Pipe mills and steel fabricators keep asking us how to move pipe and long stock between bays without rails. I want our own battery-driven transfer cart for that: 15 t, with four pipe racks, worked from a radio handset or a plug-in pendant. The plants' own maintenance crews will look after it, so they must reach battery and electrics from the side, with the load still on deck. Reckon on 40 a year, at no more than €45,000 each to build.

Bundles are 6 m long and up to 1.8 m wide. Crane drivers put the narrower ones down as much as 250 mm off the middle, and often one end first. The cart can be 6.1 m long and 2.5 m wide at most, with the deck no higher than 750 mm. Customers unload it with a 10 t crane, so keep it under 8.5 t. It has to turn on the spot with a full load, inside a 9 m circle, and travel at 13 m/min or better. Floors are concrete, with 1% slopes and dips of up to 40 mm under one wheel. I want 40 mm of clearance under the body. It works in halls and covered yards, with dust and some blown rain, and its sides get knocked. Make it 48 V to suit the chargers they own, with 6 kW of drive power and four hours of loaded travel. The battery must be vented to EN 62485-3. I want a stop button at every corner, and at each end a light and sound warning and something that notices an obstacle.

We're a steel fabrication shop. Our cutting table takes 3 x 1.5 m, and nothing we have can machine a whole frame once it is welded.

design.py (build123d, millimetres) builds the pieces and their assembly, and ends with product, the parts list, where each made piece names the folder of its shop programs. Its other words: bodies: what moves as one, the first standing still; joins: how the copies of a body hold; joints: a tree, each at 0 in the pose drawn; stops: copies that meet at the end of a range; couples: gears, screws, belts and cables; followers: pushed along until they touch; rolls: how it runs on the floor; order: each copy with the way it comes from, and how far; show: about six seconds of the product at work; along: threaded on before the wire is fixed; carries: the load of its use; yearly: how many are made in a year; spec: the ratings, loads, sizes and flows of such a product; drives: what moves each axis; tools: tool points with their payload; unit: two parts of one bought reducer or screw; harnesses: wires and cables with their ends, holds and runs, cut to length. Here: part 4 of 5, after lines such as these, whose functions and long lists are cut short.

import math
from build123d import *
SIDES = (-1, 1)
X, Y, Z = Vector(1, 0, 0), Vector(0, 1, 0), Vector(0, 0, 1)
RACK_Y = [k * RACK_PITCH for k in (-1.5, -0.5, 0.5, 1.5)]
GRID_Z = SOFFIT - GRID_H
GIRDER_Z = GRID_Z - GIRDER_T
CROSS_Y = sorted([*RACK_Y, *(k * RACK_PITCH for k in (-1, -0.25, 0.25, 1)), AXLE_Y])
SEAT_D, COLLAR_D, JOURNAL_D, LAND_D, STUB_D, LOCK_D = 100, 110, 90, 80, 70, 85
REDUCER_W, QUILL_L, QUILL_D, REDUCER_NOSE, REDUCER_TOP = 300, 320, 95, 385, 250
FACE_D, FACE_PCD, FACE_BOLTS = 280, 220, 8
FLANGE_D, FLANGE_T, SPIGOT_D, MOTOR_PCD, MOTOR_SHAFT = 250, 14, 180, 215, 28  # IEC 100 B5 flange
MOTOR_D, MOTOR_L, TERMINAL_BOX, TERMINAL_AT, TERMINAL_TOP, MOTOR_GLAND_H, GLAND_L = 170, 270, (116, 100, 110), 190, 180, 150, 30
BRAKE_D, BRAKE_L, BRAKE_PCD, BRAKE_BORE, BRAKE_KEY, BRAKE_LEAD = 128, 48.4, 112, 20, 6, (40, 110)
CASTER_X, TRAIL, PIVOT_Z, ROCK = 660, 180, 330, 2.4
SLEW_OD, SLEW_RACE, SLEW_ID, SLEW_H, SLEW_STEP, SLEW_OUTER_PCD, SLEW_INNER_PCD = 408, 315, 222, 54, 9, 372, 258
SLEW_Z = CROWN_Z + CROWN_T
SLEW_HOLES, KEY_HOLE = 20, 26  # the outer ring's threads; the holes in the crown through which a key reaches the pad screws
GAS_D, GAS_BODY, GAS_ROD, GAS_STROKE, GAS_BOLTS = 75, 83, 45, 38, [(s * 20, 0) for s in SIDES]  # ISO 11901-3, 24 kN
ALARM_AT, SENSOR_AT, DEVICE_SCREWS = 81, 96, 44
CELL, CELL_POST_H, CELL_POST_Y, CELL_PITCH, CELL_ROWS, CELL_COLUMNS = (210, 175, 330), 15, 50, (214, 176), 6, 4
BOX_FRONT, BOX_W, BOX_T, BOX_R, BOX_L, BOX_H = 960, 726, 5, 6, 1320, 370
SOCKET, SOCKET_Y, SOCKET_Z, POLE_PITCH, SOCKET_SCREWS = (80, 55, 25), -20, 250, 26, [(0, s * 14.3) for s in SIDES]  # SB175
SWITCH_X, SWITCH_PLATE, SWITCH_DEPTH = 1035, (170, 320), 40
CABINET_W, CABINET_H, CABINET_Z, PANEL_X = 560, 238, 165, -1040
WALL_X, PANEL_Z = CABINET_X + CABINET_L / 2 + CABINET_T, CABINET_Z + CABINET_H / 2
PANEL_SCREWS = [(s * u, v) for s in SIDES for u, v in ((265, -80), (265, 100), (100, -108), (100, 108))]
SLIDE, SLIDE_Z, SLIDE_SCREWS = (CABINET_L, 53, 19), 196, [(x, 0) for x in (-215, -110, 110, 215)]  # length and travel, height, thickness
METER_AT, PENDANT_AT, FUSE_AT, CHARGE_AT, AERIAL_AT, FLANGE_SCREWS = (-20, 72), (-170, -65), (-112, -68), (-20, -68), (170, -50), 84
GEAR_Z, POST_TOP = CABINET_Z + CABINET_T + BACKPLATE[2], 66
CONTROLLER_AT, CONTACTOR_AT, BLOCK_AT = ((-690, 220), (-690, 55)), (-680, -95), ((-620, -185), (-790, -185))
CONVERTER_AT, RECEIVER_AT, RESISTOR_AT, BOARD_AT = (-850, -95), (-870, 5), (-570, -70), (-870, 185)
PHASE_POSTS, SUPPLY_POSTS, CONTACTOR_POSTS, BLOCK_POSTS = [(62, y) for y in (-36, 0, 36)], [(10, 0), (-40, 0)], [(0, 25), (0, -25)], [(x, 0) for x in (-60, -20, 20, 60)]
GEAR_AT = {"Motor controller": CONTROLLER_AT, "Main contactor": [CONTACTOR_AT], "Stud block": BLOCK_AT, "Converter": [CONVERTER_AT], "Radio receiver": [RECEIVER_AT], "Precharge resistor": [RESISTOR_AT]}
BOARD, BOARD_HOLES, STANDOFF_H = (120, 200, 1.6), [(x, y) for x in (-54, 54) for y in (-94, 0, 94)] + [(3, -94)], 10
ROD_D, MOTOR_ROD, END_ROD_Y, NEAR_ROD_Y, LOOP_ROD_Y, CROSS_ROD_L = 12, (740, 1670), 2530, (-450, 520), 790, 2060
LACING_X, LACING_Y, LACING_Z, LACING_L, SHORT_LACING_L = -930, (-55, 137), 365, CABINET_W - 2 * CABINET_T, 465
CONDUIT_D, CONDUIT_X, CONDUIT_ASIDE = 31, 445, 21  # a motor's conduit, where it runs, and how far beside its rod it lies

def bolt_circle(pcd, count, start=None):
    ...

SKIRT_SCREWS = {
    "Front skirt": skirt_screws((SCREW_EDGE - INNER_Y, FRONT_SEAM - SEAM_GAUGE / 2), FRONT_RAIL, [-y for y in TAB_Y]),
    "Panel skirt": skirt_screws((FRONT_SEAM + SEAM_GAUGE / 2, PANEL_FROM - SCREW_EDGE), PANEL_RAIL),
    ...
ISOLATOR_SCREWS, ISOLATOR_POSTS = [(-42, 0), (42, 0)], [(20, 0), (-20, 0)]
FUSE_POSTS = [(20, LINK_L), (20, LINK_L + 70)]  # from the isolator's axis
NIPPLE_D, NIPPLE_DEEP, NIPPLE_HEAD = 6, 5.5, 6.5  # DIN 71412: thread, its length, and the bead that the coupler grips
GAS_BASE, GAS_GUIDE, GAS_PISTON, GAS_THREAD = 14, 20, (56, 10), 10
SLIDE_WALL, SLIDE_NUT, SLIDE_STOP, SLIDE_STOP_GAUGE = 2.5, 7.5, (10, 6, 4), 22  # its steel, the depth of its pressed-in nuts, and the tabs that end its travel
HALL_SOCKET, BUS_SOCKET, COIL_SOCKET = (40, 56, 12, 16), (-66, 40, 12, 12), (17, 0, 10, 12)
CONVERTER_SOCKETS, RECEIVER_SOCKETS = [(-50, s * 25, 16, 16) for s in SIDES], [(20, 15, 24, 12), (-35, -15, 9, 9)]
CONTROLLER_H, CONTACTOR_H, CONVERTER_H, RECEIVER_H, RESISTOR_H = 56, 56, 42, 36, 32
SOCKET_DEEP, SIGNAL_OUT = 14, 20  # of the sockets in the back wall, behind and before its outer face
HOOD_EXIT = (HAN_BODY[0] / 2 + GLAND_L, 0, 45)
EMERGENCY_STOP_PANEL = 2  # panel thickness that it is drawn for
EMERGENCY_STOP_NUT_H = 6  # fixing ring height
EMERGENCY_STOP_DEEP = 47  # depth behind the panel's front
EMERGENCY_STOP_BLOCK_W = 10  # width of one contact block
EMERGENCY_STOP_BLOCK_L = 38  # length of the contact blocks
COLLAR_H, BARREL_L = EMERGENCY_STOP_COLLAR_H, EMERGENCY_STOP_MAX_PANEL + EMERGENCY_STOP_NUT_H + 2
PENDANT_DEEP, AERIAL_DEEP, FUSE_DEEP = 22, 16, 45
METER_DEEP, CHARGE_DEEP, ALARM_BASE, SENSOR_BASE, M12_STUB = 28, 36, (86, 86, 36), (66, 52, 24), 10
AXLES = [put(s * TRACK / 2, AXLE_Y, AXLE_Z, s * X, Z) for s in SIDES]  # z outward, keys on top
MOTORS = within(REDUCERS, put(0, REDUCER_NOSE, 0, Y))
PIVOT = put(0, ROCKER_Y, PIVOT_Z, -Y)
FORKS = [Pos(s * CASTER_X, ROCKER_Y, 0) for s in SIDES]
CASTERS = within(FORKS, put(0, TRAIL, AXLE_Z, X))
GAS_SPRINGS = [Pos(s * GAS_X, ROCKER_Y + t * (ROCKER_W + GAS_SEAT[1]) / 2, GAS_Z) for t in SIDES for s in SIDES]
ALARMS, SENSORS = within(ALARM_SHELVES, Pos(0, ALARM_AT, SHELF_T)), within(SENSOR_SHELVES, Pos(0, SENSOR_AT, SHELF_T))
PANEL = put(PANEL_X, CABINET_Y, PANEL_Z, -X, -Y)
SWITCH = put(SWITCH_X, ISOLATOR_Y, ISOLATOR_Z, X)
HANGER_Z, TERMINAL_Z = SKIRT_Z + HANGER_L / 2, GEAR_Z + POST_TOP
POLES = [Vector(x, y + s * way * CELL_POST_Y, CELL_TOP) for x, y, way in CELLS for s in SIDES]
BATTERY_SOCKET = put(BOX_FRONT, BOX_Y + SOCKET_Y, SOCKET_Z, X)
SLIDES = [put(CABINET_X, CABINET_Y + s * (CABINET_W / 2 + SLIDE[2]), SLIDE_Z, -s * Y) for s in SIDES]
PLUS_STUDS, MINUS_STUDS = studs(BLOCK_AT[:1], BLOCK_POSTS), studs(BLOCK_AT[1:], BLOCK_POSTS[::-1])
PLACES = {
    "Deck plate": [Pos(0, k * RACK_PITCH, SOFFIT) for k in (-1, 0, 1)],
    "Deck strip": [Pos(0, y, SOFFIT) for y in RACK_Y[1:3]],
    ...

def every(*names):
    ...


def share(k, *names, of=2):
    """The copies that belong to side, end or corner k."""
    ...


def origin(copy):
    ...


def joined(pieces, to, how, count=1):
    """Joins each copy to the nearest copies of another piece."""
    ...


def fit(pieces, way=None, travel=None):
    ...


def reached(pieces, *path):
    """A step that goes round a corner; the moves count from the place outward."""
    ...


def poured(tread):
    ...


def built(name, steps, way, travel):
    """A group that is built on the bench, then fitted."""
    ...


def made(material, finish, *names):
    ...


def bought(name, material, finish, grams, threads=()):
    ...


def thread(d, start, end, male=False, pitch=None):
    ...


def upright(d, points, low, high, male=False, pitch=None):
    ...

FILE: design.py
RING_THREAD = upright(22, [(0, 0)], -EMERGENCY_STOP_PANEL - EMERGENCY_STOP_NUT_H, -EMERGENCY_STOP_PANEL, pitch=1.5)


def operator(name, sold_as, head, collar="chrome"):
    return {f"{name} body": bought(sold_as, "pa6", collar, 14, upright(22, [(0, 0)], -BARREL_L, -0.5, True, 1.5)),
            f"{name} head": bought(sold_as, "pa6", head, 14),
            f"{name} nut": bought(sold_as, "pa6", "grey plastic", 4, RING_THREAD),
            f"{name} contacts": bought(sold_as, "pa6", "grey plastic", 28)}


S235, S355, YELLOW, GREY, DARK = "mild steel S235", "structural steel S355", "#ffc20e paint", "#4a5560 paint", "#23272b paint"
REDUCER = "helical-bevel gearbox A 70, 125:1, 5000 N m, hollow shaft 70, IEC 100 input"  # nominal ratio; its gear train is not drawn
MOTOR = "brushless DC motor 48 V 3 kW 1500 rpm 19 N m, 2.5 times that at peak, IEC 100 B5, IP65, with Hall sensor encoder, thermistor and leads"
BRAKE = "spring-applied brake 16 N m, 24 V, bore 20, 128 x 48.4, with latching hand release"
AXLE_BEARING = "spherical roller bearing 22218, 90 x 160 x 40"
CASTER_BEARING = "sealed spherical roller bearing BS2-2212-2RS, 60 x 110 x 34"
SLEWING_RING = "sealed four-point slewing ring bearing, 222 x 408 x 63"
GAS_SPRING = "nitrogen gas spring ISO 11901-3, 24 kN, 75 x 121, stroke 38"
ALARM, SENSOR = "sound and light alarm 24 V 5 W, IP65", "diffuse photoelectric obstacle sensor 24 V, 0.3 to 3 m, IP66"
ISOLATOR, PENDANT = "battery isolator switch 48 V 300 A", "circular panel socket 22 mm, 12 pins, 5 A"
ROLLER_TRACK = "steel roller track 50 x 26 x 1400, 15 rollers on needle bearings, 400 kg a roller"
DRIVE_CONNECTOR = "heavy-duty connector 16 B, 3 x 100 A and 12 x 10 A, bulkhead housing and latched side-entry hood, IP65"
SUPPLY_CONNECTOR = "heavy-duty connector 16 B, 2 x 200 A, bulkhead housing and latched side-entry hood, IP65"
DRAWER_SLIDE = "heavy-duty ball-bearing drawer slide 53 x 19 x 550, full extension, locks shut and open, 120 kg"
SIGNAL_CONNECTOR, CONTROL_FUSE = "circular panel socket M23, 9 pins, 8 A, IP67", "fuse 10 x 38, 8 A 80 V, in a 22 mm panel holder"
OPERATORS = ("Key switch", "Ready lamp", "Start button", "Mode selector")

PIECES = {
    **made(S235, YELLOW, "Deck plate", "Deck strip", "Deck end", "Girder web", "Girder rib", "Girder flange", "Girder tie", "Cross member", "Stringer", "Side member", "End member", "Rack rib", "Rack bar", "Rack post", "Post cap"),
    **made(S235, DARK, "Drive seat", "Seat cheek", "Seat bulkhead", "Shear block", "Torque lug", "Rocker stop", "Alarm bracket", "Sensor bracket", "Long tie rod", "Short tie rod", "Cross tie rod", "Rod foot",
           "Cradle hanger", "Cradle runner", "Cradle tie", "Isolator plate", "Torque arm", "Bay jamb", "Door jamb", "Skid", "Home stop", "Gas hood", "Hood plate", "Cabinet bearer", "Cabinet rail"),
    **made(S355, DARK, "Pivot bracket", "Rocker web", "Rocker plate", "Rocker pad", "Rocker boss", "Spring seat", "Fork crown", "Fork leg", "Fork gusset"),
    **made(S355, GREY, "Lifting lug"),
    **made(S235, GREY, *SKIRT_SCREWS, "Corner post", "Seam hanger", "Front rail", "Long rail", "Panel rail", "Short rail", "Skirt tab", "Bay ledge",
           "Battery tray", "Tray front", "Tray back", "Tray eye", "Tray nose", "Tray partition", "Tray dog", "Battery door", "Cabinet body", "Cabinet front", "Cabinet back", "Cabinet rim", "Cabinet lid", "Lacing bar", "Short lacing bar", "Control panel"),
    **made(S235, "zinc steel", "Backplate", "Keeper plate", "Pivot shim", "Spring shim", "Bay sill", "Tray retainer"),
    **made("cast steel", DARK, "Drive wheel core", "Caster wheel core"),
    **made("rubber PU", "#3d3f22 plastic", "Drive tread", "Caster tread"),  # hot-cured polyurethane of 95 Shore A, cast on the blasted and primed core
    **made("PP", "black plastic", "Tray lid"),
    **made("PETG", "black plastic", "Terminal guard"),
    **made("alloy steel 42CrMo4", "ground steel", "Drive shaft", "Pivot pin", "Caster axle"),
    **made("steel C45", "blackened steel", "Seal sleeve", "Shaft end plate", "Axle spacer"),
    **made("steel C45", "zinc steel", "Blind cover", "Seal cover"),
    **made("ductile iron", GREY, "Bearing housing"),
    **made("phosphor bronze", "phosphor bronze", "Pivot bush"),
    **made("copper", "tin", "Short link", "Plus busbar", "Minus busbar", "Feed busbar"),
    **made("rubber EPDM", "black rubber", "Tray liner", "Tray seal", "Tray buffer"),
    **made("foam", "black rubber", "Panel gasket", "Lid gasket"),  # closed-cell EPDM
    **made("ABS", "#1e90e0 plastic", "Stop cup"),
    **made("FR4", "green", "Control board"),
    **{name: {"bought": size} for size, names in {
        "ISO7380 M8x12": ("Corner skirt screw", "Middle skirt screw", "End skirt screw"), "ISO7380 M8x16": ("Door screw",), "ISO7380 M8x10": ("Track screw",), "ISO7380 M4x8": ("Drive socket screw", "Supply socket screw"), "ISO7380 M5x30": ("Battery socket screw",),
        "ISO7380 M5x10": ("Isolator screw", "Backplate screw", "Guard screw"), "ISO7380 M5x12": ("Lid screw", "Bracket screw"), "ISO7380 M5x16": ("Panel screw", "Insert screw", "Cup screw"), "ISO7040 M5": ("Insert nut", "Cup nut"),
        "ISO7380 M3x6": ("Board screw",), "ISO7380 M6x10": ("Slide screw",), "ISO4017 M6x12": ("Backplate bolt",), "ISO4017 M6x16": ("Cabinet bolt",),
        "ISO4017 M8x30": ("Sill bolt",), "ISO4017 M8x40": ("Gas spring bolt",), "ISO4017 M8x45": ("Tray bolt",), "ISO4017 M10x20": ("Pole bolt",), "ISO4017 M10x30": ("Cover bolt", "Keeper bolt"),
        "ISO4017 M16x50": ("Torque arm bolt",), "ISO4017 M20x50": ("Shaft end bolt",), "ISO4017 M20x60": ("Mounting bolt",), "ISO4017 M20x80": ("Torque bush bolt",), "ISO7089 M20": ("Washer",),
        "ISO4762 M6x60": ("Brake screw",), "ISO4762 M12x35": ("Motor screw",), "ISO4762 M16x50": ("Crown screw",), "ISO4762 M16x60": ("Pad screw",),
        "ISO4032 M8": ("Busbar nut", "Terminal nut"), "ISO4032 M10": ("Isolator nut", "Aerial nut")}.items() for name in names},
    **{f"{name} lock washer": bought(f"wedge-locking washer pair M{d}, DIN 25201-4", "steel", "zinc steel", grams) for name, d, grams in (("Cabinet", 6, 2), ("Backplate", 6, 2), ("Tray", 8, 3), ("Keeper", 10, 2.3), ("Shaft", 20, 21))},
    **{f"{name} washer": bought(f"conical spring washer M{d}, DIN 6796", "spring steel", "zinc steel", grams) for name, d, grams in (("Pole", 10, 6.5), ("Isolator", 10, 6.5), ("Busbar", 8, 3.1), ("Terminal", 8, 3.1))},
    "Door shim": bought("large plain washer M8, 8.4 x 24 x 2, ISO 7093", "steel", "zinc steel", 6.2),
    "Weld nut": bought("hexagon weld nut DIN 929 M5", "mild steel", GREY, 1.8, upright(5, [(0, 0)], 0, 4)),
    "Wheel key": bought("parallel key DIN6885 A 28 x 16 x 200, steel C45", "steel C45", "bright steel", 680),
    "Reducer key": bought("parallel key DIN6885 A 20 x 12 x 280, steel C45", "steel C45", "bright steel", 515),
    "Housing seal": bought("rotary shaft seal 110 x 130 x 12, type A, nbr", "rubber", "black rubber", 100),
    "Cover seal": bought("rotary shaft seal 80 x 100 x 10, type A, nbr", "rubber", "black rubber", 62),
    "Axle bearing outer ring": bought(AXLE_BEARING, "bearing steel 100Cr6", "ground steel", 1250),
    "Axle bearing inner ring": bought(AXLE_BEARING, "bearing steel 100Cr6", "ground steel", 2150),
    "Caster bearing outer ring": bought(CASTER_BEARING, "bearing steel 100Cr6", "ground steel", 520),
    "Caster bearing inner ring": bought(CASTER_BEARING, "bearing steel 100Cr6", "ground steel", 780),
    "Slewing inner ring": bought(SLEWING_RING, "alloy steel 42CrMo4", "blackened steel", 16000),
    "Slewing outer ring": bought(SLEWING_RING, "alloy steel 42CrMo4", "blackened steel", 20000, upright(16, bolt_circle(SLEW_OUTER_PCD, SLEW_HOLES), 0, 32)),
    "Gas spring body": bought(GAS_SPRING, "steel", "blackened steel", 1750, upright(8, GAS_BOLTS, 0, GAS_THREAD)),
    "Gas spring rod": bought(GAS_SPRING, "steel", "ground steel", 850),
    "Locknut": bought("self-locking bearing nut M85 x 2", "steel C45", "blackened steel", 450, upright(LOCK_D, [(0, 0)], 0, 16, pitch=2)),
    "Circlip": {**bought("external circlip DIN471 90 x 3", "spring steel", "blackened steel", 45), "flexible": True},
    "Grease nipple": bought("grease nipple M6, DIN 71412 A, straight", "zinc steel", "zinc steel", 3, upright(NIPPLE_D, [(0, 0)], -NIPPLE_DEEP, 0, True)),
    "Angled grease nipple": bought("grease nipple M6, DIN 71412 C, 90 degrees", "zinc steel", "zinc steel", 8, upright(NIPPLE_D, [(0, 0)], -NIPPLE_DEEP, 0, True)),
    "Torque bush": bought("bonded torque arm bush 20 x 60 x 50, steel sleeves", "steel", "blackened steel", 470),  # rubber between two steel sleeves, drawn as one solid
    "Reducer case": bought(REDUCER, "cast iron", "#2f5d8a paint", 132000,
                           [thread(16, (s * REDUCER_W / 2, y, z), (s * (REDUCER_W / 2 - 29), y, z)) for s in SIDES for y, z in bolt_circle(FACE_PCD, FACE_BOLTS)]
                           + [thread(12, (x, REDUCER_NOSE, z), (x, REDUCER_NOSE - 22, z)) for x, z in bolt_circle(MOTOR_PCD, 4)]),
    "Reducer output": bought(REDUCER, "case-hardening steel 16MnCr5", "ground steel", 32000),
    "Reducer input": bought(REDUCER, "case-hardening steel 16MnCr5", "ground steel", 3500),
    "Motor stator": bought(MOTOR, "steel", "#2f5d8a paint", 26000, upright(6, bolt_circle(BRAKE_PCD, 3, 90), MOTOR_L, MOTOR_L - 15)),
    "Motor rotor": bought(MOTOR, "steel", "bright steel", 7800),
    "Brake body": bought(BRAKE, S235, "zinc steel", 2600),
    "Brake disc": bought(BRAKE, "steel hub, aluminium disc with linings", "black linings", 240),
    "Cell": bought("sealed gel lead-acid traction battery cell 2 V 400 Ah, maintenance-free", "PP", "black plastic", 25000, upright(10, [(0, s * CELL_POST_Y) for s in SIDES], CELL[2] + CELL_POST_H, CELL[2] + CELL_POST_H - 21)),
    "Cell connector": bought("flexible insulated battery cell connector 50 mm2, M10 eyes, 85 long", "copper", "black plastic", 75),
    "Row connector": bought("flexible insulated battery cell connector 50 mm2, M10 eyes, 225 long", "copper", "black plastic", 160),
    "Pack fuse": bought("bolt-on battery fuse 250 A 80 V, 76 mm centres", "copper", "tin", 110),
    "Battery socket": bought("battery connector SB175, two poles, 175 A", "PC", "#1e50a0 plastic", 190),
    "Grommet": bought("rubber grommet for a 20 mm hole and a 12 mm cable, 5 mm panel", "rubber", "black rubber", 3),
    "Roller track": bought(ROLLER_TRACK, "steel", "zinc steel", 3200),
    "Track roller": bought(ROLLER_TRACK, "bearing steel 100Cr6", "ground steel", 110),
    "Isolator body": bought(ISOLATOR, "PBT-GF30", "black plastic", 320, upright(10, ISOLATOR_POSTS, SWITCH_DEPTH, SWITCH_DEPTH + 18, True)),
    "Isolator knob": bought(ISOLATOR, "PBT-GF30", "white plastic", 25),
    "Main fuse": bought("bolt-down fuse 160 A 80 V in its holder", "PBT-GF30", "black plastic", 210, upright(10, [(0, s * 35) for s in SIDES], SWITCH_DEPTH, SWITCH_DEPTH + 18, True)),
    "Motor controller": bought("brushless motor controller 48 V, 80 A, 150 A peak, RS-485, 24 V logic supply, hard-wired enable", "aluminium", "black anodised", 2100, upright(8, PHASE_POSTS + SUPPLY_POSTS, POST_TOP, POST_TOP + 16, True)),
    "Main contactor": bought("DC contactor 48 V 200 A, coil 24 V 12 W, with NC mirror contact", "PBT-GF30", "black plastic", 640, upright(8, CONTACTOR_POSTS, POST_TOP, POST_TOP + 16, True)),
    "Stud block": bought("insulated busbar terminal block, 4 x M8, 250 A", "PBT-GF30", "#8a1c1c plastic", 480, upright(8, BLOCK_POSTS, POST_TOP, POST_TOP + 16, True)),
    "Converter": bought("isolated DC-DC converter 48 V to 24 V, 240 W", "aluminium", "aluminium", 800),
    "Radio receiver": bought("radio remote control receiver 433 MHz, 24 V, 4 outputs, speed signal, 2 stop relays, no-link output", "ABS", "orange plastic", 220),
    "Precharge resistor": bought("precharge resistor 100 ohm 50 W, aluminium housed, screw terminals", "aluminium", "aluminium", 70),
    "Control fuse": bought(CONTROL_FUSE, "pa6", "light grey plastic", 35, upright(22, [(0, 0)], -BARREL_L, -0.5, True, 1.5)),
    "Control fuse nut": bought(CONTROL_FUSE, "pa6", "grey plastic", 4, RING_THREAD),
    "Standoff": bought("male-female hexagon standoff M3 x 10 + 5, 5.5 across flats, brass", "brass", "brass", 2, upright(3, [(0, 0)], 0, -5, True) + upright(3, [(0, 0)], STANDOFF_H, STANDOFF_H - 6.5)),
    "Drive socket": bought(DRIVE_CONNECTOR, "aluminium", "light grey paint", 260),
    "Drive plug": bought(DRIVE_CONNECTOR, "aluminium", "light grey paint", 380),
    "Signal socket": bought(SIGNAL_CONNECTOR, "zinc", "nickel", 55, upright(25, [(0, 0)], -0.5, -12, True, 1.5)),
    "Signal socket nut": bought(SIGNAL_CONNECTOR, "brass", "nickel", 9, upright(25, [(0, 0)], 0, 4, pitch=1.5)),
    "Supply socket": bought(SUPPLY_CONNECTOR, "aluminium", "light grey paint", 300),
    "Supply plug": bought(SUPPLY_CONNECTOR, "aluminium", "light grey paint", 420),
    **{f"Slide {member}": bought(DRAWER_SLIDE, "zinc steel", "zinc steel", grams, upright(6, holes, 0, SLIDE_NUT)) for member, grams, holes in (("outer", 850, SLIDE_SCREWS), ("middle", 900, ()), ("inner", 520, SLIDE_SCREWS))},
    "Voltmeter": bought("panel voltmeter and charge gauge 48 V", "ABS", "black plastic", 70),
    "Charging socket": bought("panel charging socket 80 V 120 A with pilot contacts", "PC", "dark grey plastic", 130),
    "Pendant socket": bought(PENDANT, "zinc", "nickel", 35, upright(22, [(0, 0)], -BARREL_L, -0.5, True, 1.5) + upright(24, [(0, 0)], 3, 15, True, 1)),
    "Bridging plug": bought("screw-on bridging plug for the 12-pin pendant socket, pins 8-9 and 10-11 linked", "zinc", "nickel", 30, upright(24, [(0, 0)], 5, 16, pitch=1)),
    "Pendant socket nut": bought(PENDANT, "brass", "nickel", 9, RING_THREAD),
    "Aerial": bought("stub antenna 433 MHz, M10 stud with SMA socket", "ABS", "light grey plastic", 25, upright(10, [(0, 0)], -AERIAL_DEEP, 0, True)),
    **operator("Stop button", "emergency stop button 22 mm, 40 mm head, twist release, 2 NC", "red plastic", "black plastic"),
    **operator("Key switch", "key switch 22 mm, off and on, 10 A", "chrome"),
    **operator("Ready lamp", "LED indicator 22 mm, 24 V, green", "green plastic"),
    **operator("Start button", "push button 22 mm, momentary, 1 NO", "black plastic"),
    **operator("Mode selector", "selector switch 22 mm, pendant or radio, 1 NO and 1 NC", "black plastic"),
    "Alarm base": bought(ALARM, "aluminium", "#1e90e0 paint", 330, upright(5, [(s * DEVICE_SCREWS / 2, 0) for s in SIDES], 0, 9)),
    "Alarm lens": bought(ALARM, "PC", "#8c1016 plastic", 70),
    "Obstacle sensor": bought(SENSOR, "zinc", "white paint", 170, upright(5, [(s * DEVICE_SCREWS / 2, 0) for s in SIDES], 0, 9)),
    "Sensor lens": bought(SENSOR, "PC", "#8c1016 plastic", 45),
}

GRID = every("Cross member", "Girder tie", "Stringer")
DECK_OVER = {RACK_Y[3]: "Deck end"}
FRONT_NUTS, RIM_NUTS = every("Weld nut")[:len(PANEL_SCREWS)], every("Weld nut")[len(PANEL_SCREWS):]

# All welds are MAG fillets, but for the deck's butt seams, which are ground flush, and the weld nuts, which are projection welded.
WELDS = [
    ("Deck strip", "Deck plate", 2), ("Deck end", "Deck plate", 1), ("Girder web", "Deck plate", 3), ("Girder web", "Deck end", 2), ("Girder rib", "Girder web", 2),
    ("Girder flange", "Girder web", 2), ("Girder tie", "Girder web", 2), ("Cross member", "Girder web", 1), ("Cross member", "Side member", 1), ("Stringer", "Cross member", 2),
    *[([copy], DECK_OVER.get(abs(origin(copy).Y), "Deck plate"), 1) for copy in GRID], ("Girder web", "Deck strip", 2), ("Girder web", "End member", 2),
    ("Side member", "Deck plate", 3), ("Side member", "Deck end", 2), ("End member", "Deck end", 1), ("End member", "Side member", 2), ("Lifting lug", "Cross member", 1), ("Lifting lug", "Side member", 1),
    (every("Rack bar")[1:3], "Deck plate", 2), (every("Rack bar")[::3], "Deck plate", 1), (every("Rack bar")[::3], "Deck end", 1), ("Rack post", "Rack bar", 1), ("Post cap", "Rack post", 1),
    (every("Rack post")[2:6] + every("Rack rib")[1:3], "Deck strip", 1), (every("Rack post")[:2] + every("Rack post")[6:] + every("Rack rib")[::3], "Deck end", 1),
    ("Seat cheek", "Cross member", 1), ("Seat bulkhead", "Girder web", 1), ("Seat bulkhead", "Seat cheek", 2), ("Drive seat", "Seat cheek", 2), ("Drive seat", "Seat bulkhead", 2),
    (every("Seat cheek", "Seat bulkhead"), "Deck plate", 1), ("Shear block", "Drive seat", 1), ("Torque lug", "Girder flange", 1), ("Skid", "Girder flange", 1), ("Pivot bracket", "Girder flange", 2), ("Rocker stop", "Girder flange", 1),
    ("Corner post", "Side member", 1), ("Bay jamb", "Side member", 1), ("Door jamb", "Side member", 1), (every("Seam hanger")[:4] + every("Skirt tab")[:8], "Side member", 1),
    (every("Seam hanger")[4:] + every("Skirt tab")[8:], "End member", 1), ("Front rail", "Seam hanger", 1), ("Long rail", "Seam hanger", 1), ("Panel rail", "Seam hanger", 1), ("Short rail", "Seam hanger", 1),
    (every("Front rail") + every("Long rail")[2:], "Corner post", 1), (["Panel rail-1", "Long rail-1"], "Bay jamb", 1), (["Short rail-1", "Long rail-2"], "Door jamb", 1),
    ("Alarm bracket", "Girder flange", 1), ("Sensor bracket", "Girder flange", 1), ("Long tie rod", "Girder tie", len(CROSS_Y)), ("Short tie rod", "Cross member", 3), ("Cross tie rod", "Girder flange", 2),
    ("Home stop", "Cradle runner", 1), ("Gas hood", "Side member", 1), ("Gas hood", "Cradle hanger", 4), ("Hood plate", "Girder flange", 2), ("Rod foot", "Side member", 1), ("Rod foot", "Cross tie rod", 1),
    (every("Cradle hanger")[2:], "Cross member", 1), (every("Cradle hanger")[:2], "Girder tie", 1), ("Cradle hanger", "Cradle runner", 1), ("Cradle tie", "Cradle runner", 2), ("Isolator plate", "Side member", 1),
    ("Cabinet bearer", "Cradle runner", 2), ("Cabinet rail", "Cabinet bearer", 1), ("Cabinet rail", "Bay jamb", 1), ("Bay ledge", "Bay jamb", 2), ("Bay ledge", "Cabinet rail", 2),
    ("Rocker boss", "Rocker web", 2), ("Rocker plate", "Rocker web", 2), ("Rocker pad", "Rocker web", 2), ("Spring seat", "Rocker web", 1), ("Fork leg", "Fork crown", 1), ("Fork gusset", "Fork crown", 1), ("Fork gusset", "Fork leg", 1),
    ("Tray front", "Battery tray", 1), ("Tray back", "Battery tray", 1), ("Tray nose", "Tray back", 1), ("Tray dog", "Battery tray", 1), ("Tray partition", "Battery tray", 1),
    (share(0, "Tray eye"), "Tray back", 1), (share(1, "Tray eye"), "Tray front", 1),
    (FRONT_NUTS, "Cabinet front", 1), (RIM_NUTS, "Cabinet rim", 1), *[("Cabinet rim", f"Cabinet {wall}", 1) for wall in ("body", "front", "back")],
    ("Cabinet front", "Cabinet body", 1), ("Cabinet back", "Cabinet body", 1), ("Lacing bar", "Cabinet body", 1), ("Short lacing bar", "Cabinet back", 1), ("Short lacing bar", "Lacing bar", 1),
]

# The screws of the running gear that have no lock washer, and those of the skirts, slides and roller tracks, are set with medium thread locker, which is not listed
JOINS = [
    *[join for pieces, to, count in WELDS for join in joined(pieces, to, "weld", count)],
    *joined("Drive tread", "Drive wheel core", "overmould"), *joined("Caster tread", "Caster wheel core", "overmould"), *joined("Tray liner", "Battery tray", "glue"),
    *joined("Tray seal", "Tray back", "glue"), *joined("Tray buffer", "Tray dog", "glue"), *joined("Panel gasket", "Cabinet front", "glue"), *joined("Lid gasket", "Cabinet rim", "glue"),
    *joined("Drive wheel core", "Drive shaft", "press"), *joined("Axle bearing inner ring", "Drive shaft", "press"), *joined("Housing seal", "Bearing housing", "press"),
    *joined("Cover seal", "Seal cover", "press"), *joined("Torque bush", "Torque arm", "press"), *joined("Pivot bush", "Rocker boss", "press"),
    *joined("Caster bearing outer ring", "Caster wheel core", "press"),
    *joined("Cell", "Battery tray", "rests"),  # they also stand wedged between the liners
    *joined("Tray lid", "Tray liner", "rests", 2), *joined("Battery tray", "Track roller", "rests", 28), *joined("Grommet", "Tray front", "snap"),
]

HANDS = ("left", "right")  # as seen from the front
BODIES = {"frame": ["Deck plate-2"], "rocker": every("Rocker web", "Rocker plate", "Rocker pad", "Rocker boss", "Pivot bush", "Slewing inner ring", "Pad screw",
                                                     "Spring seat", "Spring shim", "Gas spring body", "Gas spring bolt") + ["Grease nipple-3"]}
JOINTS = [{"name": "rocker", "type": "hinge", "on": "frame", "moves": "rocker", "at": PIVOT.position, "axis": Y, "range": [-ROCK, ROCK], "holds_by": "load"}]  # the floor sets it
for k, hand in enumerate(HANDS):
    for body, on, at, axis, pieces in (
            ("wheel", "frame", AXLES[k], X, share(k, "Drive wheel core", "Drive shaft", "Wheel key", "Reducer key", "Seal sleeve", "Axle bearing inner ring", "Locknut", "Circlip",
                                                  "Reducer output", "Shaft end plate", "Shaft lock washer", "Shaft end bolt", "Drive tread")),
            ("rotor", "frame", MOTORS[k], Y, share(k, "Motor rotor", "Reducer input", "Brake disc")),
            ("caster swivel", "rocker", FORKS[k] * Pos(0, 0, SLEW_Z + SLEW_H / 2), Z,
             share(k, "Fork crown", "Fork leg", "Fork gusset", "Slewing outer ring", "Crown screw", "Caster axle", "Axle spacer", "Caster bearing inner ring") + share(k, "Keeper plate", "Keeper lock washer", "Keeper bolt", of=3)),
            ("caster wheel", f"{hand} caster swivel", CASTERS[k], X, share(k, "Caster wheel core", "Caster bearing outer ring", "Caster tread"))):
        BODIES[f"{hand} {body}"] = pieces
        JOINTS.append({"name": f"{hand} {body}", "type": "hinge", "on": on, "moves": f"{hand} {body}", "at": at.position, "axis": axis})

for rod, place in zip(every("Gas spring rod"), GAS_SPRINGS):
    BODIES[rod.lower()] = [rod]
    JOINTS.append({"name": rod.lower(), "type": "slide", "on": "rocker", "moves": rod.lower(), "at": place.position, "axis": Z, "range": [-GAS_STROKE, 0]})
NAMES = list(PLACES)
BODIES["drawer"] = every(*NAMES[NAMES.index("Slide inner"):NAMES.index("Stop button body")]) + [f"Stop button {piece}-5" for piece in ("body", "head", "nut", "contacts")]
HALF_WAY = {f"{way} slide": SLIDE[0] / 2 for way in ("front", "rear")}
RUNS_OUT = {"type": "slide", "axis": -X, "range": [0, SLIDE[0] / 2]}
for k, body in enumerate(HALF_WAY):
    BODIES[body] = share(k, "Slide middle")
    JOINTS.append({"name": body, "on": "frame", "moves": body, "at": SLIDES[k].position, **RUNS_OUT, "holds_by": share(k, "Slide outer", "Slide middle")})
JOINTS.append({"name": "drawer", "on": "front slide", "moves": "drawer", "at": SLIDES[0].position, **RUNS_OUT, "holds_by": share(0, "Slide inner", "Slide middle"), "after": HALF_WAY})


def frame_steps():
    """The frame is welded face down, so its members come from -z; it is turned over for the racks."""
    return [
        fit("Deck plate-2"), fit("Deck strip", -Z, 30), fit(["Deck plate-1", "Deck plate-3"], -Z, 30), fit("Deck end", -Z, 30),
        *[fit(name, -Z, 300) for name in ("Girder web", "Girder rib", "Girder tie", "Cross member", "Stringer", "Seat cheek", "Seat bulkhead", "Girder flange", "Side member", "End member",
                                          "Drive seat", "Shear block", "Torque lug", "Lifting lug", "Skid", "Rocker stop", "Long tie rod", "Short tie rod", "Rod foot", "Cross tie rod", "Pivot bracket")],
        *[fit(name, -Z, 450) for name in ("Skirt tab", "Alarm bracket", "Sensor bracket", "Cradle hanger", "Gas hood", "Hood plate", "Cradle runner", "Cradle tie", "Isolator plate",
                                          "Corner post", "Bay jamb", "Door jamb", "Seam hanger", "Front rail", "Long rail", "Panel rail", "Short rail")],
        fit("Home stop", -X, 60), fit("Cabinet bearer", -X, 120), fit("Cabinet rail", -X, 650), fit("Bay ledge", -X, 80), fit("Rack rib", Z, 100), fit("Rack bar", Z, 100), fit("Rack post", Z, 100), fit("Post cap", Z, 20),
    ]


def drive_steps(k):
    n, out, hand = k + 1, SIDES[k] * X, HANDS[k]
    bench = [fit(f"Drive shaft-{n}"), fit(f"Wheel key-{n}", Z, 30),
             *built(f"{hand} drive wheel", [fit(f"Drive wheel core-{n}"), poured(f"Drive tread-{n}")], out, 350), fit(f"Seal sleeve-{n}", out, 100)]
    for m, way, lock, cover, nipple in ((2 * k + 1, -out, "Circlip", "Seal cover", "Angled grease nipple"), (2 * k + 2, out, "Locknut", "Blind cover", "Grease nipple")):
        bench += [*built(f"housing {m}", [fit(f"Bearing housing-{m}"), fit(f"Housing seal-{m}", way, 80)], way, 420),
                  fit([f"Axle bearing outer ring-{m}", f"Axle bearing inner ring-{m}"], way, 400), fit(f"{lock}-{n}", way, 360), fit(f"{cover}-{n}", way, 360),
                  fit(share(m - 1, "Cover bolt", of=4) + [f"{nipple}-{n}"], way, 40)]
    return [
        {"group": f"{hand} wheel set", "steps": [*bench, fit(f"Cover seal-{n}", -out, 340), fit(f"Reducer key-{n}", Z, 30)]}, reached(f"@{hand} wheel set", -100 * Z, -15 * out, -300 * Z),
        fit(every("Washer")[4 * k:4 * k + 4], -Z, 20), fit(every("Mounting bolt")[4 * k:4 * k + 4], -Z, 70),
        *built(f"{hand} gearmotor", [
            fit(share(k, "Reducer case", "Reducer output", "Reducer input")), fit(share(k, "Motor stator", "Motor rotor"), Y, 80), fit(share(k, "Motor screw"), Y, 45),
            fit(share(k, "Brake body", "Brake disc"), Y, 50), fit(share(k, "Brake screw"), Y, 75),
            fit(f"Torque arm-{n}", -out, 30), fit(f"Torque bush-{n}", -out, 50), fit(share(k, "Torque arm bolt"), -out, 60)], -out, QUILL_L),
        fit(f"Shaft end plate-{n}", -out, 30), fit(f"Shaft lock washer-{n}", -out, 20), fit(f"Shaft end bolt-{n}", -out, 60), fit(f"Washer-{n + 8}", -out, 20), fit(f"Torque bush bolt-{n}", -out, 90),
    ]


def caster_steps(k):
    n, hand = k + 1, HANDS[k]
    wheel = [fit(f"Caster wheel core-{n}"), poured(f"Caster tread-{n}"),
             *[fit([f"Caster bearing outer ring-{m}", f"Caster bearing inner ring-{m}"], s * X, 50) for m, s in zip((2 * k + 1, 2 * k + 2), SIDES)]]
    return [
        fit(share(k, "Slewing inner ring", "Slewing outer ring"), -Z, 300), fit(share(k, "Pad screw"), -Z, 90),
        *built(f"{hand} fork", [fit(f"Fork crown-{n}"), fit(share(k, "Fork leg"), -Z, 30), fit(share(k, "Fork gusset"), -Z, 300)], -Z, 250), fit(share(k, "Crown screw"), -Z, 60),
        *built(f"{hand} caster", wheel, -Z, 300), fit(share(k, "Axle spacer"), -Z, 250),
        fit(f"Caster axle-{n}", X, 320), fit(f"Keeper plate-{n}", Z, 12), *[fit(share(k, name, of=3), X, 40) for name in ("Keeper lock washer", "Keeper bolt")],
    ]


def rocker_steps():
    bench = [fit("Rocker boss"), fit("Rocker web-1", -Y, 80), fit("Rocker web-2", Y, 80), fit("Rocker pad", Z, 150), fit("Rocker plate", Z, 200), fit("Spring seat", Z, 300),
             fit("Spring shim", Z, 20), *[fit(share(k, "Gas spring body", "Gas spring rod", of=4), Z, 20) for k in range(4)], fit("Gas spring bolt", -Z, 50),
             fit("Pivot bush-1", -Y, 120), fit("Pivot bush-2", Y, 120), fit("Grease nipple-3", -Z, 60), *caster_steps(0), *caster_steps(1)]
    return [*built("caster beam", bench, -Z, 600), fit("Pivot shim", -Z, 200), fit("Pivot pin", -Y, 980), fit("Keeper plate-3", Z, 12), *[fit(share(2, name, of=3), -Y, 40) for name in ("Keeper lock washer", "Keeper bolt")]]


def battery_steps():
    bench = [fit("Battery tray"), fit("Tray partition", Z, 380), fit("Tray back", -X, 20), fit("Tray front", X, 20), fit("Tray nose", -X, 20), fit("Tray dog", -Z, 20),
             *[fit(share(k, "Tray eye"), s * X, 20) for k, s in enumerate(SIDES)], fit("Tray buffer", -Z, 40),
             fit("Tray liner", Z, 380), fit("Tray seal", Z, 60), fit("Grommet", X, 15), fit("Battery socket", X, 20), fit("Battery socket screw", X, 40), fit("Cell", Z, 420),
             fit(every("Cell connector", "Row connector", "Pack fuse"), Z, 60), fit("Pole washer", Z, 60), fit("Pole bolt", Z, 60), fit("Tray lid", Z, 20)]
    return [fit(every("Isolator body", "Isolator knob"), -X, 50), fit("Main fuse", -X, 20), fit("Isolator screw", -X, 20),
            fit("Short link", -X, 25), fit("Isolator washer", -X, 25), fit("Isolator nut", -X, 25), fit("Terminal guard", -X, 80), fit("Guard screw", -X, 20),
            *[fit(share(k, "Roller track", "Track roller"), X, 1450) for k in (0, 1)], reached("Track screw", 80 * Z, 1400 * X), *built("battery", bench, X, 1550),
            fit("Bay sill", X, 200), fit("Tray retainer", X, 150), fit("Tray lock washer", Z, 10), fit(every("Sill bolt", "Tray bolt"), Z, 50),
            fit("Battery door", X, 80), fit("Door shim", X, 45), *[fit(share(k, "Door screw"), -s * Y, 20) for k, s in enumerate(SIDES)]]


def operator_steps(name, n, out):
    return [fit([f"{name} body-{n}", f"{name} head-{n}"], out, 60), fit(f"{name} nut-{n}", -out, 20), fit(f"{name} contacts-{n}", -out, 20)]


def cabinet_steps():
    bench = [fit("Cabinet body"), *built("cabinet front", [fit("Cabinet front"), fit(FRONT_NUTS, X, 15)], -X, 20), fit("Cabinet back", X, 20), fit("Lacing bar", Z, 60), fit("Short lacing bar", Z, 60),
             *built("cabinet rim", [fit("Cabinet rim"), fit(RIM_NUTS, -Z, 15)], Z, 20),
             *[step for k, s in enumerate(SIDES) for step in (fit(share(k, "Slide outer", "Slide middle", "Slide inner"), s * Y, 20), reached(share(k, "Slide screw"), -50 * s * Y, 240 * Z))],
             fit(every("Drive socket", "Signal socket", "Supply socket"), X, 20), fit(every("Drive socket screw", "Supply socket screw"), X, 40), reached("Signal socket nut", -50 * X, 80 * Z)]
    gear = [fit("Backplate"), fit(every(*GEAR_AT), Z, 20), fit("Backplate screw", Z, 80), fit(every("Plus busbar", "Minus busbar", "Feed busbar"), Z, 25), fit("Busbar washer", Z, 25), fit("Busbar nut", Z, 25),
            fit("Standoff", Z, 15), fit("Control board", Z, 20), fit("Board screw", Z, 15)]
    bench += [{"group": "switchgear", "steps": gear}, reached("@switchgear", 22 * Z, -600 * X), fit("Backplate lock washer", -Z, 20), fit("Backplate bolt", -Z, 20), fit("Panel gasket", -X, 20), *panel_steps(),
              fit("Terminal washer", Z, 180), fit("Terminal nut", Z, 180), fit("Lid gasket", Z, 20), fit("Cabinet lid", Z, 40), fit("Lid screw", Z, 15)]
    return [*built("cabinet", bench, -X, 750), *[fit(share(k, name), s * Y, 25) for name in ("Cabinet lock washer", "Cabinet bolt") for k, s in enumerate(SIDES)], fit(every("Drive plug", "Supply plug"), X, 30)]


def panel_steps():
    bench = [fit("Control panel"), *[step for name in OPERATORS for step in operator_steps(name, 1, -X)], *operator_steps("Stop button", 5, -X),
             fit(every("Voltmeter", "Charging socket", "Pendant socket", "Control fuse", "Aerial"), -X, 50), fit("Insert screw", -X, 20), fit(every("Insert nut", "Pendant socket nut", "Control fuse nut", "Aerial nut"), X, 50)]
    return [*built("panel", bench, -X, 100), fit("Panel screw", -X, 20), fit("Bridging plug", -X, 20)]


def corner_steps(k):
    out, skirt_copy = SIDES[k % 2] * X, f"{('Front', 'Rear')[k // 2]} skirt-{k % 2 + 1}"
    bench = [fit(skirt_copy), fit(f"Stop cup-{k + 1}", out, 50), fit(share(k, "Cup screw", of=4), out, 20), fit(share(k, "Cup nut", of=4), -out, 20), *operator_steps("Stop button", k + 1, out)]
    return built(f"corner skirt {k + 1}", bench, out, 120)


ORDER = [
    *frame_steps(), *cabinet_steps(), *drive_steps(0), *drive_steps(1), *rocker_steps(), *battery_steps(),
    *[fit(share(k, *device), s * Y, 140) for k, s in enumerate(SIDES) for device in (("Alarm base", "Alarm lens"), ("Obstacle sensor", "Sensor lens"))], fit("Bracket screw", -Z, 20),
    *[step for k in range(4) for step in corner_steps(k)], *[fit(share(k, "Corner skirt screw"), s * X, 20) for k, s in enumerate(SIDES)],
    fit(["Panel skirt-1", "Axle skirt-1"], -X, 40), fit(["Isolator skirt-1", "Axle skirt-2"], X, 40), *[fit(share(k, "Middle skirt screw"), s * X, 20) for k, s in enumerate(SIDES)],
    *[fit(share(k, *names), s * Y, 40) for k, s in enumerate(SIDES) for names in (("Short end skirt", "Long end skirt"), ("End skirt screw",))],
]


# ---- Wiring

AUX, COMMANDS = "+24V_AUX", ("FWD", "REV", "LEFT", "RIGHT", "SPEED")
PLUGS = {  # the control board's plugs and their nets, from pin 1
    "J1": ["+24V_IN", "GND"],
    "J2": ["STOP_A0", "STOP_A1", "GND", "STOP_B1", AUX, "ALARM", AUX, "GND", "SENSE_F"],
    "J3": ["STOP_A1", "STOP_A2", "STOP_B1", "STOP_B2", AUX, "ALARM", AUX, "GND", "SENSE_R"],
    "J4": ["STOP_A2", "STOP_A3", "STOP_B2", "STOP_B3", AUX, "LAMP", "READY", "START", AUX, "RADIO", "NO_LINK", "BRIDGE", AUX, "CHARGING"],
    "J5": [AUX, "GND", *[f"P_{command}" for command in COMMANDS], "STOP_A3", "STOP_A4", "STOP_B3", "STOP_B4"],
    "J6": [AUX, "GND", *[f"R_{command}" for command in COMMANDS], "STOP_A4", "STOP_A5", "STOP_B4", "STOP_B5", "NO_LINK"],
    **{ref: ["BUS_B", "BUS_A", "GND", AUX, "ENABLE"] for ref in ("J7", "J8")},
    "J9": ["SAFE", "BRAKE_R"],
    "J10": ["SAFE", "BRAKE_L"],
    "J11": ["SAFE", "COIL", "CHECK2", "READY"],
}
MAIN_AMPS = 146  # both motors at 3 kW, and the controls
PHASES, PHASE_AMPS, BRAKE_AMPS = dict(zip("UVW", ("brown", "black", "grey"))), 58, 1.25
TIE_Z = LACING_Z - ROD_D / 2 - 6  # a bundle under a lacing bar
LOOP_X = 560  # the last ties, from which the looms swing with the drawer


def end(on, by, at, out, row=Y, **more):
    return {"on": on, "by": by, "at": Vector(at), "out": out, "row": row, **more}


def lug(on, size, at, out, stud=Z, **more):
    return end(on, f"ring M{size}", at, out, stud, **more)


def plug(ref):
    return {"board": "Control board-1", "ref": ref, "keyed": "coding pegs"}


def socket(on, by, spot, height, row=Y):
    """A socket on top of a unit on the backplate."""
    return end(on, by, origin(on) + Vector(*spot[:2], height + 6), Z, row, keyed="by its place and the length of its branch")


def terminals(contacts, pairs=1):
    """The screw terminals behind a 22 mm device."""
    name, _, number = contacts.rpartition("-")
    back = Plane(PLACES[name][int(number) - 1]).offset(-EMERGENCY_STOP_DEEP)
    screws = [(s * EMERGENCY_STOP_BLOCK_W / 2, t * (EMERGENCY_STOP_BLOCK_L / 2 - 5)) for s in SIDES[:pairs] for t in SIDES]
    return end(contacts, "ferrule", back.origin, -back.z_dir, pins={str(k): back.from_local_coords(at) for k, at in enumerate(screws, 1)})


def behind(on, by, at, depth, **more):
    return end(on, by, (PANEL * Pos(*at, -depth)).position, X, **more)


def tie(on, at, along):
    return {"tie": on, "at": Vector(at), "along": along}


def inside_wall(on, pins):
    """The contacts behind a socket in the back wall; pins lists their places (y, z) from pin 1."""
    at = origin(on) - SOCKET_DEEP * X
    return end(on, "screw", at, -X, pins={str(k): at + Vector(0, *place) for k, place in enumerate(pins, 1)})


def laced(n, x, aside, above):
    return tie(f"Short lacing bar-{n}", (x, LACING_Y[n - 1] + aside, LACING_Z + ROD_D + above), X)


def hood(name, n, poles, amps):
    """Where a loom leaves its plug on the back wall."""
    place = Plane(PLACES[f"{name} plug"][n - 1])
    return end(f"{name} socket-{n}", f"heavy-duty {poles}", place.from_local_coords(HOOD_EXIT), place.x_dir, Z, drawn=f"{name} plug-{n}", amps=amps, keyed="coding pins")


def run(*stations, **more):
    """Ends, holds and the points that the fitter leads it through, in turn."""
    return {"via": list(stations), **more}


def cut_to_length(harness):
    """Writes its free length behind each end or hold that a stretch starts from."""
    lengths = iter(FREE_LENGTHS[harness["name"]])
    for way in harness["runs"]:
        *stations, last = way["via"]
        way["via"] = [item for station in stations for item in ((station, next(lengths)) if isinstance(station, str) else (station,))] + [last]
    return harness


def cores(ref, start, ends, size, amps, first=1):
    """Wires from the pins of a board plug, from pin first on."""
    return [[net, f"{start}.{pin}", to, f"{size} {'red' if net in (AUX, 'SAFE', '+24V_IN') else 'black' if net == 'GND' else 'yellow' if 'STOP' in net else 'blue'}", amps]
            for pin, (net, to) in enumerate(zip(PLUGS[ref][first - 1:], ends), first)]


def lead(name, net, size, amps, start, finish, holds=None, via=None):
    """One heavy lead between two terminals."""
    (a, first), (b, last), holds = start, finish, holds or {}
    return {"name": name, "after": WIRED_AFTER, "ends": {a: first, b: last}, "holds": holds, "runs": [run(a, *(via or holds), b)], "wires": [[net, f"{a}.1", f"{b}.1", size, amps]]}


def power_leads():
    behind_plate, z, pack = Plane(SWITCH).offset(-SWITCH_DEPTH), GIRDER_Z - ROD_D - 13, BATTERY_SOCKET.position + SOCKET[2] / 2 * X
    charge = [behind("Charging socket-1", "screw", (CHARGE_AT[0] + s * 20, CHARGE_AT[1]), CHARGE_DEEP) for s in SIDES]
    trunk = {f"p{k}": tie("Cross tie rod-5", (x, -LOOP_ROD_Y, z - 7), X) for k, x in enumerate((460, 50, -410, -LOOP_X), 1)}
    red, black = "50 mm2 silicone red", "50 mm2 silicone black"
    return [
        # The pack's leads stay on the tray; the cart's plug is pulled behind the battery door.
        {"name": "Battery", "after": "Pole bolt-1",
         "ends": {"pole-": lug(every("Pole bolt")[-2], 10, POLES[0], X), "pole+": lug(every("Pole bolt")[-1], 10, POLES[-1], X),
                  "pack": end("Battery socket-1", "lead", pack + SOCKET[0] / 2 * Y, Y, -Z, pitch=POLE_PITCH)},
         "holds": {f"grommet{pole}": {"by": grommet, "at": origin(grommet) + BOX_T / 2 * X, "along": X} for pole, grommet in zip("+-", every("Grommet"))},
         "runs": [run("pole+", "grommet+", [998, 113, 400], [985, 90, 290], "pack"), run("pole-", "grommet-", [998, 180, 400], [985, 130, 260], "pack")],
         "wires": [["BAT+", "pole+.1", "pack.1", red, MAIN_AMPS], ["BAT-", "pole-.1", "pack.2", black, MAIN_AMPS]]},
        {"name": "Main leads", "after": "Isolator screw-1",
         "ends": {"cart": end("Battery socket-1", "SB175", pack - SOCKET[0] / 2 * Y, -Y, -Z, after="@battery"),
                  "main fuse": lug("Main fuse-1", 10, behind_plate.from_local_coords(FUSE_POSTS[1]), -Y, -X),
                  "isolator": lug("Isolator body-1", 10, behind_plate.from_local_coords(ISOLATOR_POSTS[1]), -Y, -X),
                  "cabinet": {**hood("Supply", 1, 2, 200), "mm2": 70}},
         "holds": {"p0": tie("Cross tie rod-3", (820, NEAR_ROD_Y[0], z), X), **trunk},
         "runs": [run(*way, cover="sleeve") for way in (("cart", [988, -370, 300], [950, -445, 400], "p0", [740, -540, 420], [820, -690, 390], [940, -720, 376], [990, -640, 376], "main fuse"), ("p0", "p1"),
                                                        ("isolator", [950, -740, 240], [700, -790, 360], "p1"))]
         + [run(*trunk, [-720, -720, 420], [-640, -540, 340], [-430, -380, 275], "cabinet", cover="conduit 29")],
         "wires": [["BAT+", "cart.1", "main fuse.1", red, MAIN_AMPS], ["+48V", "isolator.1", "cabinet.1", red, MAIN_AMPS], ["BAT-", "cart.2", "cabinet.2", black, MAIN_AMPS]]},
        {"name": "Cabinet leads", "after": WIRED_AFTER,
         "ends": {"inlet": inside_wall("Supply socket-1", [(-14, 0), (14, 0)]),
                  "block+": lug("Stud block-1", 8, (*PLUS_STUDS[2], TERMINAL_Z), (X + Y).normalized()), "block-": lug("Stud block-2", 8, (*MINUS_STUDS[1], TERMINAL_Z), Y)},
         "holds": {"over": laced(1, -700, 0, -13)},  # keeps the minus lead off the bare busbars
         "runs": [run("inlet", "block+"), run("inlet", "over", "block-")],
         "wires": [["+48V", "inlet.1", "block+.1", red, MAIN_AMPS], ["BAT-", "inlet.2", "block-.1", black, MAIN_AMPS]]},
        lead("Charge plus", "+48V", "35 mm2 silicone red", 60, ("socket+", charge[0]), ("charge+", lug("Stud block-1", 8, (*PLUS_STUDS[1], TERMINAL_Z), Y)),
             {"c1": laced(1, -790, 0, -12)}, [[-880, 90, 280], [-900, -30, 320], "c1", [-630, -60, 340]]),
        lead("Charge minus", "BAT-", "35 mm2 silicone black", 60, ("socket-", charge[1]), ("charge-", lug("Stud block-2", 8, (*MINUS_STUDS[3], TERMINAL_Z), -X)), via=[[-950, 10, 290], [-955, -140, 260]]),
    ]


def sensor_cable(k, start, finish, first, last):
    """Hall sensors and winding thermistor, from pin first at its start and pin last at its finish."""
    colours = {"HALL_5V": "red", "HALL_GND": "black", "HALL_U": "yellow", "HALL_V": "green", "HALL_W": "blue", "PTC_1": "white", "PTC_2": "brown"}
    return {"kind": "7x0.25 screened cable", "d": 6.4, "from": start, "to": finish,
            "cores": [[f"{HANDS[k].upper()}_{net}", str(first + pin), str(last + pin), colour, 0.02] for pin, (net, colour) in enumerate(colours.items())]}


def drive_harnesses(k):
    """Phases, brake and sensors of one drive: to the back wall, on in conduit to the motor's terminal box, and from there to the brake."""
    n, h, x, (cx, cy), hand = k + 1, HANDS[k][0], SIDES[k] * CONDUIT_X, CONTROLLER_AT[k], HANDS[k].title()
    motor, stator, brake_plug = Plane(MOTORS[k]), f"Motor stator-{n}", ("J10", "J9")[k]
    phases = [(pin, phase, f"25 mm2 flex {colour}") for pin, (phase, colour) in enumerate(PHASES.items(), 1)]
    brake = list(zip((1, 2), PLUGS[brake_plug], ("red", "blue")))
    contacts = [(y, -8) for y in (-28, 0, 28)] + [(y, 11) for y in (-16, -12, *range(6, 27, 3))]
    inner = {"name": f"{hand} drive tail", "after": WIRED_AFTER,
             "ends": {f"{h} board": plug(brake_plug), f"{h} halls": socket(f"Motor controller-{n}", "Micro-Fit 2x4", HALL_SOCKET, CONTROLLER_H), f"{h} wall": inside_wall(f"Drive socket-{n}", contacts),
                      **{f"{h} {phase}": lug(f"Motor controller-{n}", 8, (cx + u, cy + v, TERMINAL_Z), X) for phase, (u, v) in zip(PHASES, PHASE_POSTS)}},
             "holds": {f"{h} bar": laced(2, -700, -SIDES[k] * 6, 6)},
             "runs": [run(f"{h} board", f"{h} bar", f"{h} wall"), *[run(f"{h} {start}", f"{h} wall") for start in ("halls", *PHASES)]],
             "wires": [[f"{phase}{n}", f"{h} {phase}.1", f"{h} wall.{pin}", size, PHASE_AMPS] for pin, phase, size in phases] + cores(brake_plug, f"{h} board", [f"{h} wall.4", f"{h} wall.5"], "0.75 mm2", BRAKE_AMPS),
             "cables": [sensor_cable(k, f"{h} halls", f"{h} wall", 1, 6)]}
    crossing = {f"{h} cross{m}": tie("Cross tie rod-6", (at, LOOP_ROD_Y - SIDES[k] * (CONDUIT_D / 2 + 1), GIRDER_Z - ROD_D / 2 - CONDUIT_D / 2), X) for m, at in enumerate((-LOOP_X, *(-410, 50) * k))}
    ties = {f"{h} tie{m}": tie(f"Short tie rod-{n}", (x, y, GRID_Z - CONDUIT_D / 2 - 2), Y) for m, y in enumerate((980, 1130, 1400))}
    way = [[-560, 510, 330 + 40 * k], [-690, 690, 410], *crossing, *[[330, 780, 445], [435, 880, 462]] * k]
    gland = motor.from_local_coords((0, -MOTOR_GLAND_H, TERMINAL_AT - TERMINAL_BOX[1] / 2 - GLAND_L))  # the wires are drawn as far as the glands
    entries = {str(pin): gland + Vector(u, 0, v) for pin, (u, v) in enumerate(bolt_circle(11, 3) + bolt_circle(20, 9), 1)}
    outer = {"name": f"{hand} drive", "after": f"Drive plug-{n}",
             "ends": {f"{h} plug": hood("Drive", n, 15, 100),
                      f"{h} motor": end(stator, "screw", gland, -Y, X, pins=entries, after=f"Torque bush bolt-{n}")},
             "holds": {**crossing, **ties}, "runs": [run(f"{h} plug", *way, *ties, f"{h} motor", cover="conduit 23")],
             "wires": [[f"{phase}{n}", f"{h} plug.{pin}", f"{h} motor.{pin}", size, PHASE_AMPS] for pin, phase, size in phases]
             + [[net, f"{h} plug.{3 + pin}", f"{h} motor.{3 + pin}", f"0.75 mm2 {colour}", BRAKE_AMPS] for pin, net, colour in brake],
             "cables": [sensor_cable(k, f"{h} plug", f"{h} motor", 6, 6)]}
    tail = {"name": f"{hand} brake", "after": share(k, "Brake screw")[0], "runs": [run(f"{h} box", f"{h} brake")],
            "ends": {f"{h} box": end(stator, "screw", motor.from_local_coords((BRAKE_LEAD[0], -BRAKE_LEAD[1], TERMINAL_AT + (TERMINAL_BOX[1] + GLAND_L) / 2)), Y, X, pitch=3),
                     f"{h} brake": end(f"Brake body-{n}", "lead", motor.from_local_coords((BRAKE_LEAD[0], 0, MOTOR_L + BRAKE_L)), Y, X)},
            "cables": [{"kind": "2x0.75 cable", "d": 5.6, "from": f"{h} box", "to": f"{h} brake", "cores": [[net, str(pin), str(pin), colour, BRAKE_AMPS] for pin, net, colour in brake]}]}
    return [inner, outer, tail]


def end_harnesses(k):
    """Both stop buttons, the alarm and the obstacle sensor of one end, and their tail in the cabinet."""
    n, s, e, ref = k + 1, SIDES[k], ("front", "rear")[k], ("J2", "J3")[k]
    rod, y, z, wall = f"Cross tie rod-{n}", s * END_ROD_Y, GIRDER_Z - ROD_D - 4, f"Signal socket-{n}"
    ends = {f"{e} plug": end(wall, "M23 9", origin(wall) + SIGNAL_OUT * X, X, Z, exit=s * Y, keyed="coded inserts", **THREADED), **{f"{e} stop{m}": terminals(f"Stop button contacts-{2 * k + m + 1}", 2) for m in (0, 1)}}
    for name, on, place, size in (("alarm", "Alarm base", ALARMS[k], ALARM_BASE), ("sensor", "Obstacle sensor", SENSORS[k], SENSOR_BASE)):
        ends[f"{e} {name}"] = end(f"{on}-{n}", "M12 4", (place * Pos(-size[0] / 2 - M12_STUB, 0, size[2] / 2)).position, -s * X, keyed="by the length of its branch", **THREADED)
    trunk = {**{f"{e} cross{m}": tie(f"Cross tie rod-{n + 2}", (x, NEAR_ROD_Y[k], GIRDER_Z - ROD_D - 9), X) for m, x in enumerate((-LOOP_X - 100, -410))},
             **{f"{e} tie{m}": tie("Long tie rod-1", (-ROD_D - 2, s * at, GRID_Z - 9), Y) for m, at in enumerate(SIGNAL_TIES[k])},
             f"{e} split": {"at": [-ROD_D - 2, s * (END_ROD_Y - 70), z], "along": Y}}
    loop = [[x, NEAR_ROD_Y[k] - s * short, height] for x, short, height in ((-440, 190, 370), (-590, 140, 400), (-750, 70, 430))]
    branches = [{f"{e} side{m}{j}": tie(rod, (t * x, y, z), X) for j, x in enumerate((80, 450, 850))} for m, t in enumerate(SIDES)]
    runs = [run(f"{e} plug", *loop, *trunk, cover="conduit 12"), *[run(f"{e} split", *branch, f"{e} stop{m}", cover="sleeve") for m, branch in enumerate(branches)],
            run(f"{e} split", f"{e} alarm", cover="sleeve"), run(f"{e} side{1 - k}1", f"{e} sensor", cover="sleeve")]
    pins = [f"{e} {to}" for to in ("stop0.1", "stop1.2", "stop0.3", "stop1.4", "alarm.1", "alarm.3", "sensor.1", "sensor.3", "sensor.4")]
    links = [[f"STOP_{channel}_{e.upper()}", f"{e} stop0.{pin + 1}", f"{e} stop1.{pin}", "0.75 mm2 yellow", 0.03] for channel, pin in (("A", 1), ("B", 3))]
    return [jumper(f"{e.title()} tail", ref, {**inside_wall(wall, bolt_circle(14, 9)), "by": "solder"}, "0.75 mm2", 0.2, "ties", {f"{e} bar": laced(2, -750, s * 6, -9)}),
            {"name": f"{e.title()} end", "after": "Cabinet bolt-1", "ends": ends, "holds": {**trunk, **branches[0], **branches[1]}, "runs": runs,
             "wires": cores(ref, f"{e} plug", pins, "0.75 mm2", 0.2) + links}]


def resistor_end(s):
    return end("Precharge resistor-1", "ferrule", (RESISTOR_AT[0], RESISTOR_AT[1] + s * 15, GEAR_Z + RESISTOR_H), Z)


def panel_harness():
    """The panel's devices, and the control supply through its fuse and the key switch to converter and precharge resistor.

    The loop from t0 to d0, and the slack in the charge, pendant and aerial leads, let the panel be swung down to reach the board.
    """
    ends = {"panel": plug("J4"), "stop": terminals("Stop button contacts-5", 2), **{name.split()[0].lower(): terminals(f"{name} contacts-1", pairs) for name, pairs in zip(OPERATORS, (1, 1, 1, 2))},
            "meter": behind("Voltmeter-1", "ferrule", METER_AT, METER_DEEP, pitch=10), "pilot": behind("Charging socket-1", "ferrule", CHARGE_AT, CHARGE_DEEP, pitch=8),
            "48 V": socket("Converter-1", "pluggable 5.08 2", CONVERTER_SOCKETS[0], CONVERTER_H), "return": lug("Stud block-2", 8, (*MINUS_STUDS[2], TERMINAL_Z), Y),
            "fused": behind("Control fuse-1", "solder", (FUSE_AT[0] - 5, FUSE_AT[1]), FUSE_DEEP), "precharge": resistor_end(1)}
    holds = {**{f"t{k}": tie("Lacing bar-1", (LACING_X, y, TIE_Z), Y) for k, y in enumerate((-105, -20, 100))}, "feed": laced(1, -830, -8, 0), "rise": laced(1, -650, -8, 0),
             **{f"d{k}": {"by": "glue", "on": "Control panel-1", "at": [PANEL_X + 8, y, PANEL_Z - 30], "along": Y} for k, y in enumerate((-100, -10, 130, 215))}}  # adhesive tie mounts
    runs = [run("t0", "t1", "t2", "panel", cover="ties"), run("precharge", "rise", "feed", "t0"), run("return", "t0"), run("48 V", "t0"),
            run("t0", [-950, -200, 330], [-985, -200, 215], "d0", cover="spiral"), run("d0", "d1", "d2", "d3", cover="ties"),
            *[run(at, to) for at, to in (("d0", "mode"), ("d0", "start"), ("d1", "stop"), ("d1", "pilot"), ("d2", "meter"), ("d2", "ready"))], run("d3", [-1010, 255, 250], [-975, 255, 262], "key"), run("d2", "fused")]
    pins = [f"{name}.{pin + 1}" for name, count in (("stop", 4), ("ready", 2), ("start", 2), ("mode", 4), ("pilot", 2)) for pin in range(count)]
    supply = [["+48V_FUSED", "fused.1", "key.1", "1.5 mm2 red", 3], ["+48V_KEY", "key.2", "48 V.1", "1 mm2 red", 3], ["BAT-", "return.1", "48 V.2", "1 mm2 black", 3],
              ["+48V_KEY", "key.2", "meter.1", "1 mm2 red", 0.5], ["BAT-", "return.1", "meter.2", "1 mm2 black", 0.02], ["+48V_KEY", "meter.1", "precharge.1", "1 mm2 red", 0.5]]
    return {"name": "Panel", "after": WIRED_AFTER, "ends": ends, "holds": holds, "runs": runs, "wires": cores("J4", "panel", pins, "0.5 mm2", 0.02) + supply}


def jumper(name, ref, far, size, amps, cover="twisted", holds=None):
    """From a plug of the control board to one unit in the cabinet, pin for pin."""
    to, holds = name.lower(), holds or {}
    return {"name": name, "after": WIRED_AFTER, "ends": {ref: plug(ref), to: far}, "holds": holds, "runs": [run(ref, *holds, to, cover=cover)],
            "wires": cores(ref, ref, [f"{to}.{pin + 1}" for pin in range(len(PLUGS[ref]))], size, amps)}


WIRED_AFTER, THREADED = "Panel screw-1", {"fitted_in_place": True}
SIGNAL_TIES = ((620, 1000, 1350, 1680, 1950, 2200), (690, 950, 1350, 1750, 2200))  # ahead of and behind the middle
FREE_LENGTHS = {
    "Battery": [100, 300, 100, 370],
    "Main leads": [560, 670, 540, 745, 412, 462, 150, 905],
    "Cabinet leads": [122, 255, 215],
    "Charge plus": [470, 340],
    "Charge minus": [470],
    "Left drive tail": [290, 270, 195, 135, 130, 135],
    "Right drive tail": [250, 245, 205, 155, 150, 155],
    "Left drive": [830, 253, 151, 271, 390],
    "Right drive": [920, 151, 463, 555, 151, 271, 390],
    "Left brake": [180],
    "Right brake": [180],
    "Front tail": [210, 270],
    "Rear tail": [220, 270],
    "Front end": [860, 252, 525, 382, 352, 332, 271, 251, 275, 105, 372, 402, 230, 130, 372, 402, 230, 360, 330],
    "Rear end": [650, 252, 505, 262, 402, 402, 452, 275, 105, 372, 402, 230, 130, 372, 402, 230, 360, 330],
    "Panel": [86, 121, 185, 210, 181, 130, 210, 150, 400, 91, 141, 86, 125, 120, 115, 110, 160, 105, 140, 100],
    "Control feed": [80],
    "Precharge": [125],
    "Supply": [225],
    "Pendant": [300],
    "Radio": [120],
    "Left bus": [100],
    "Right bus": [105],
    "Contactor coil": [280, 190],
    "Aerial lead": [340],
}
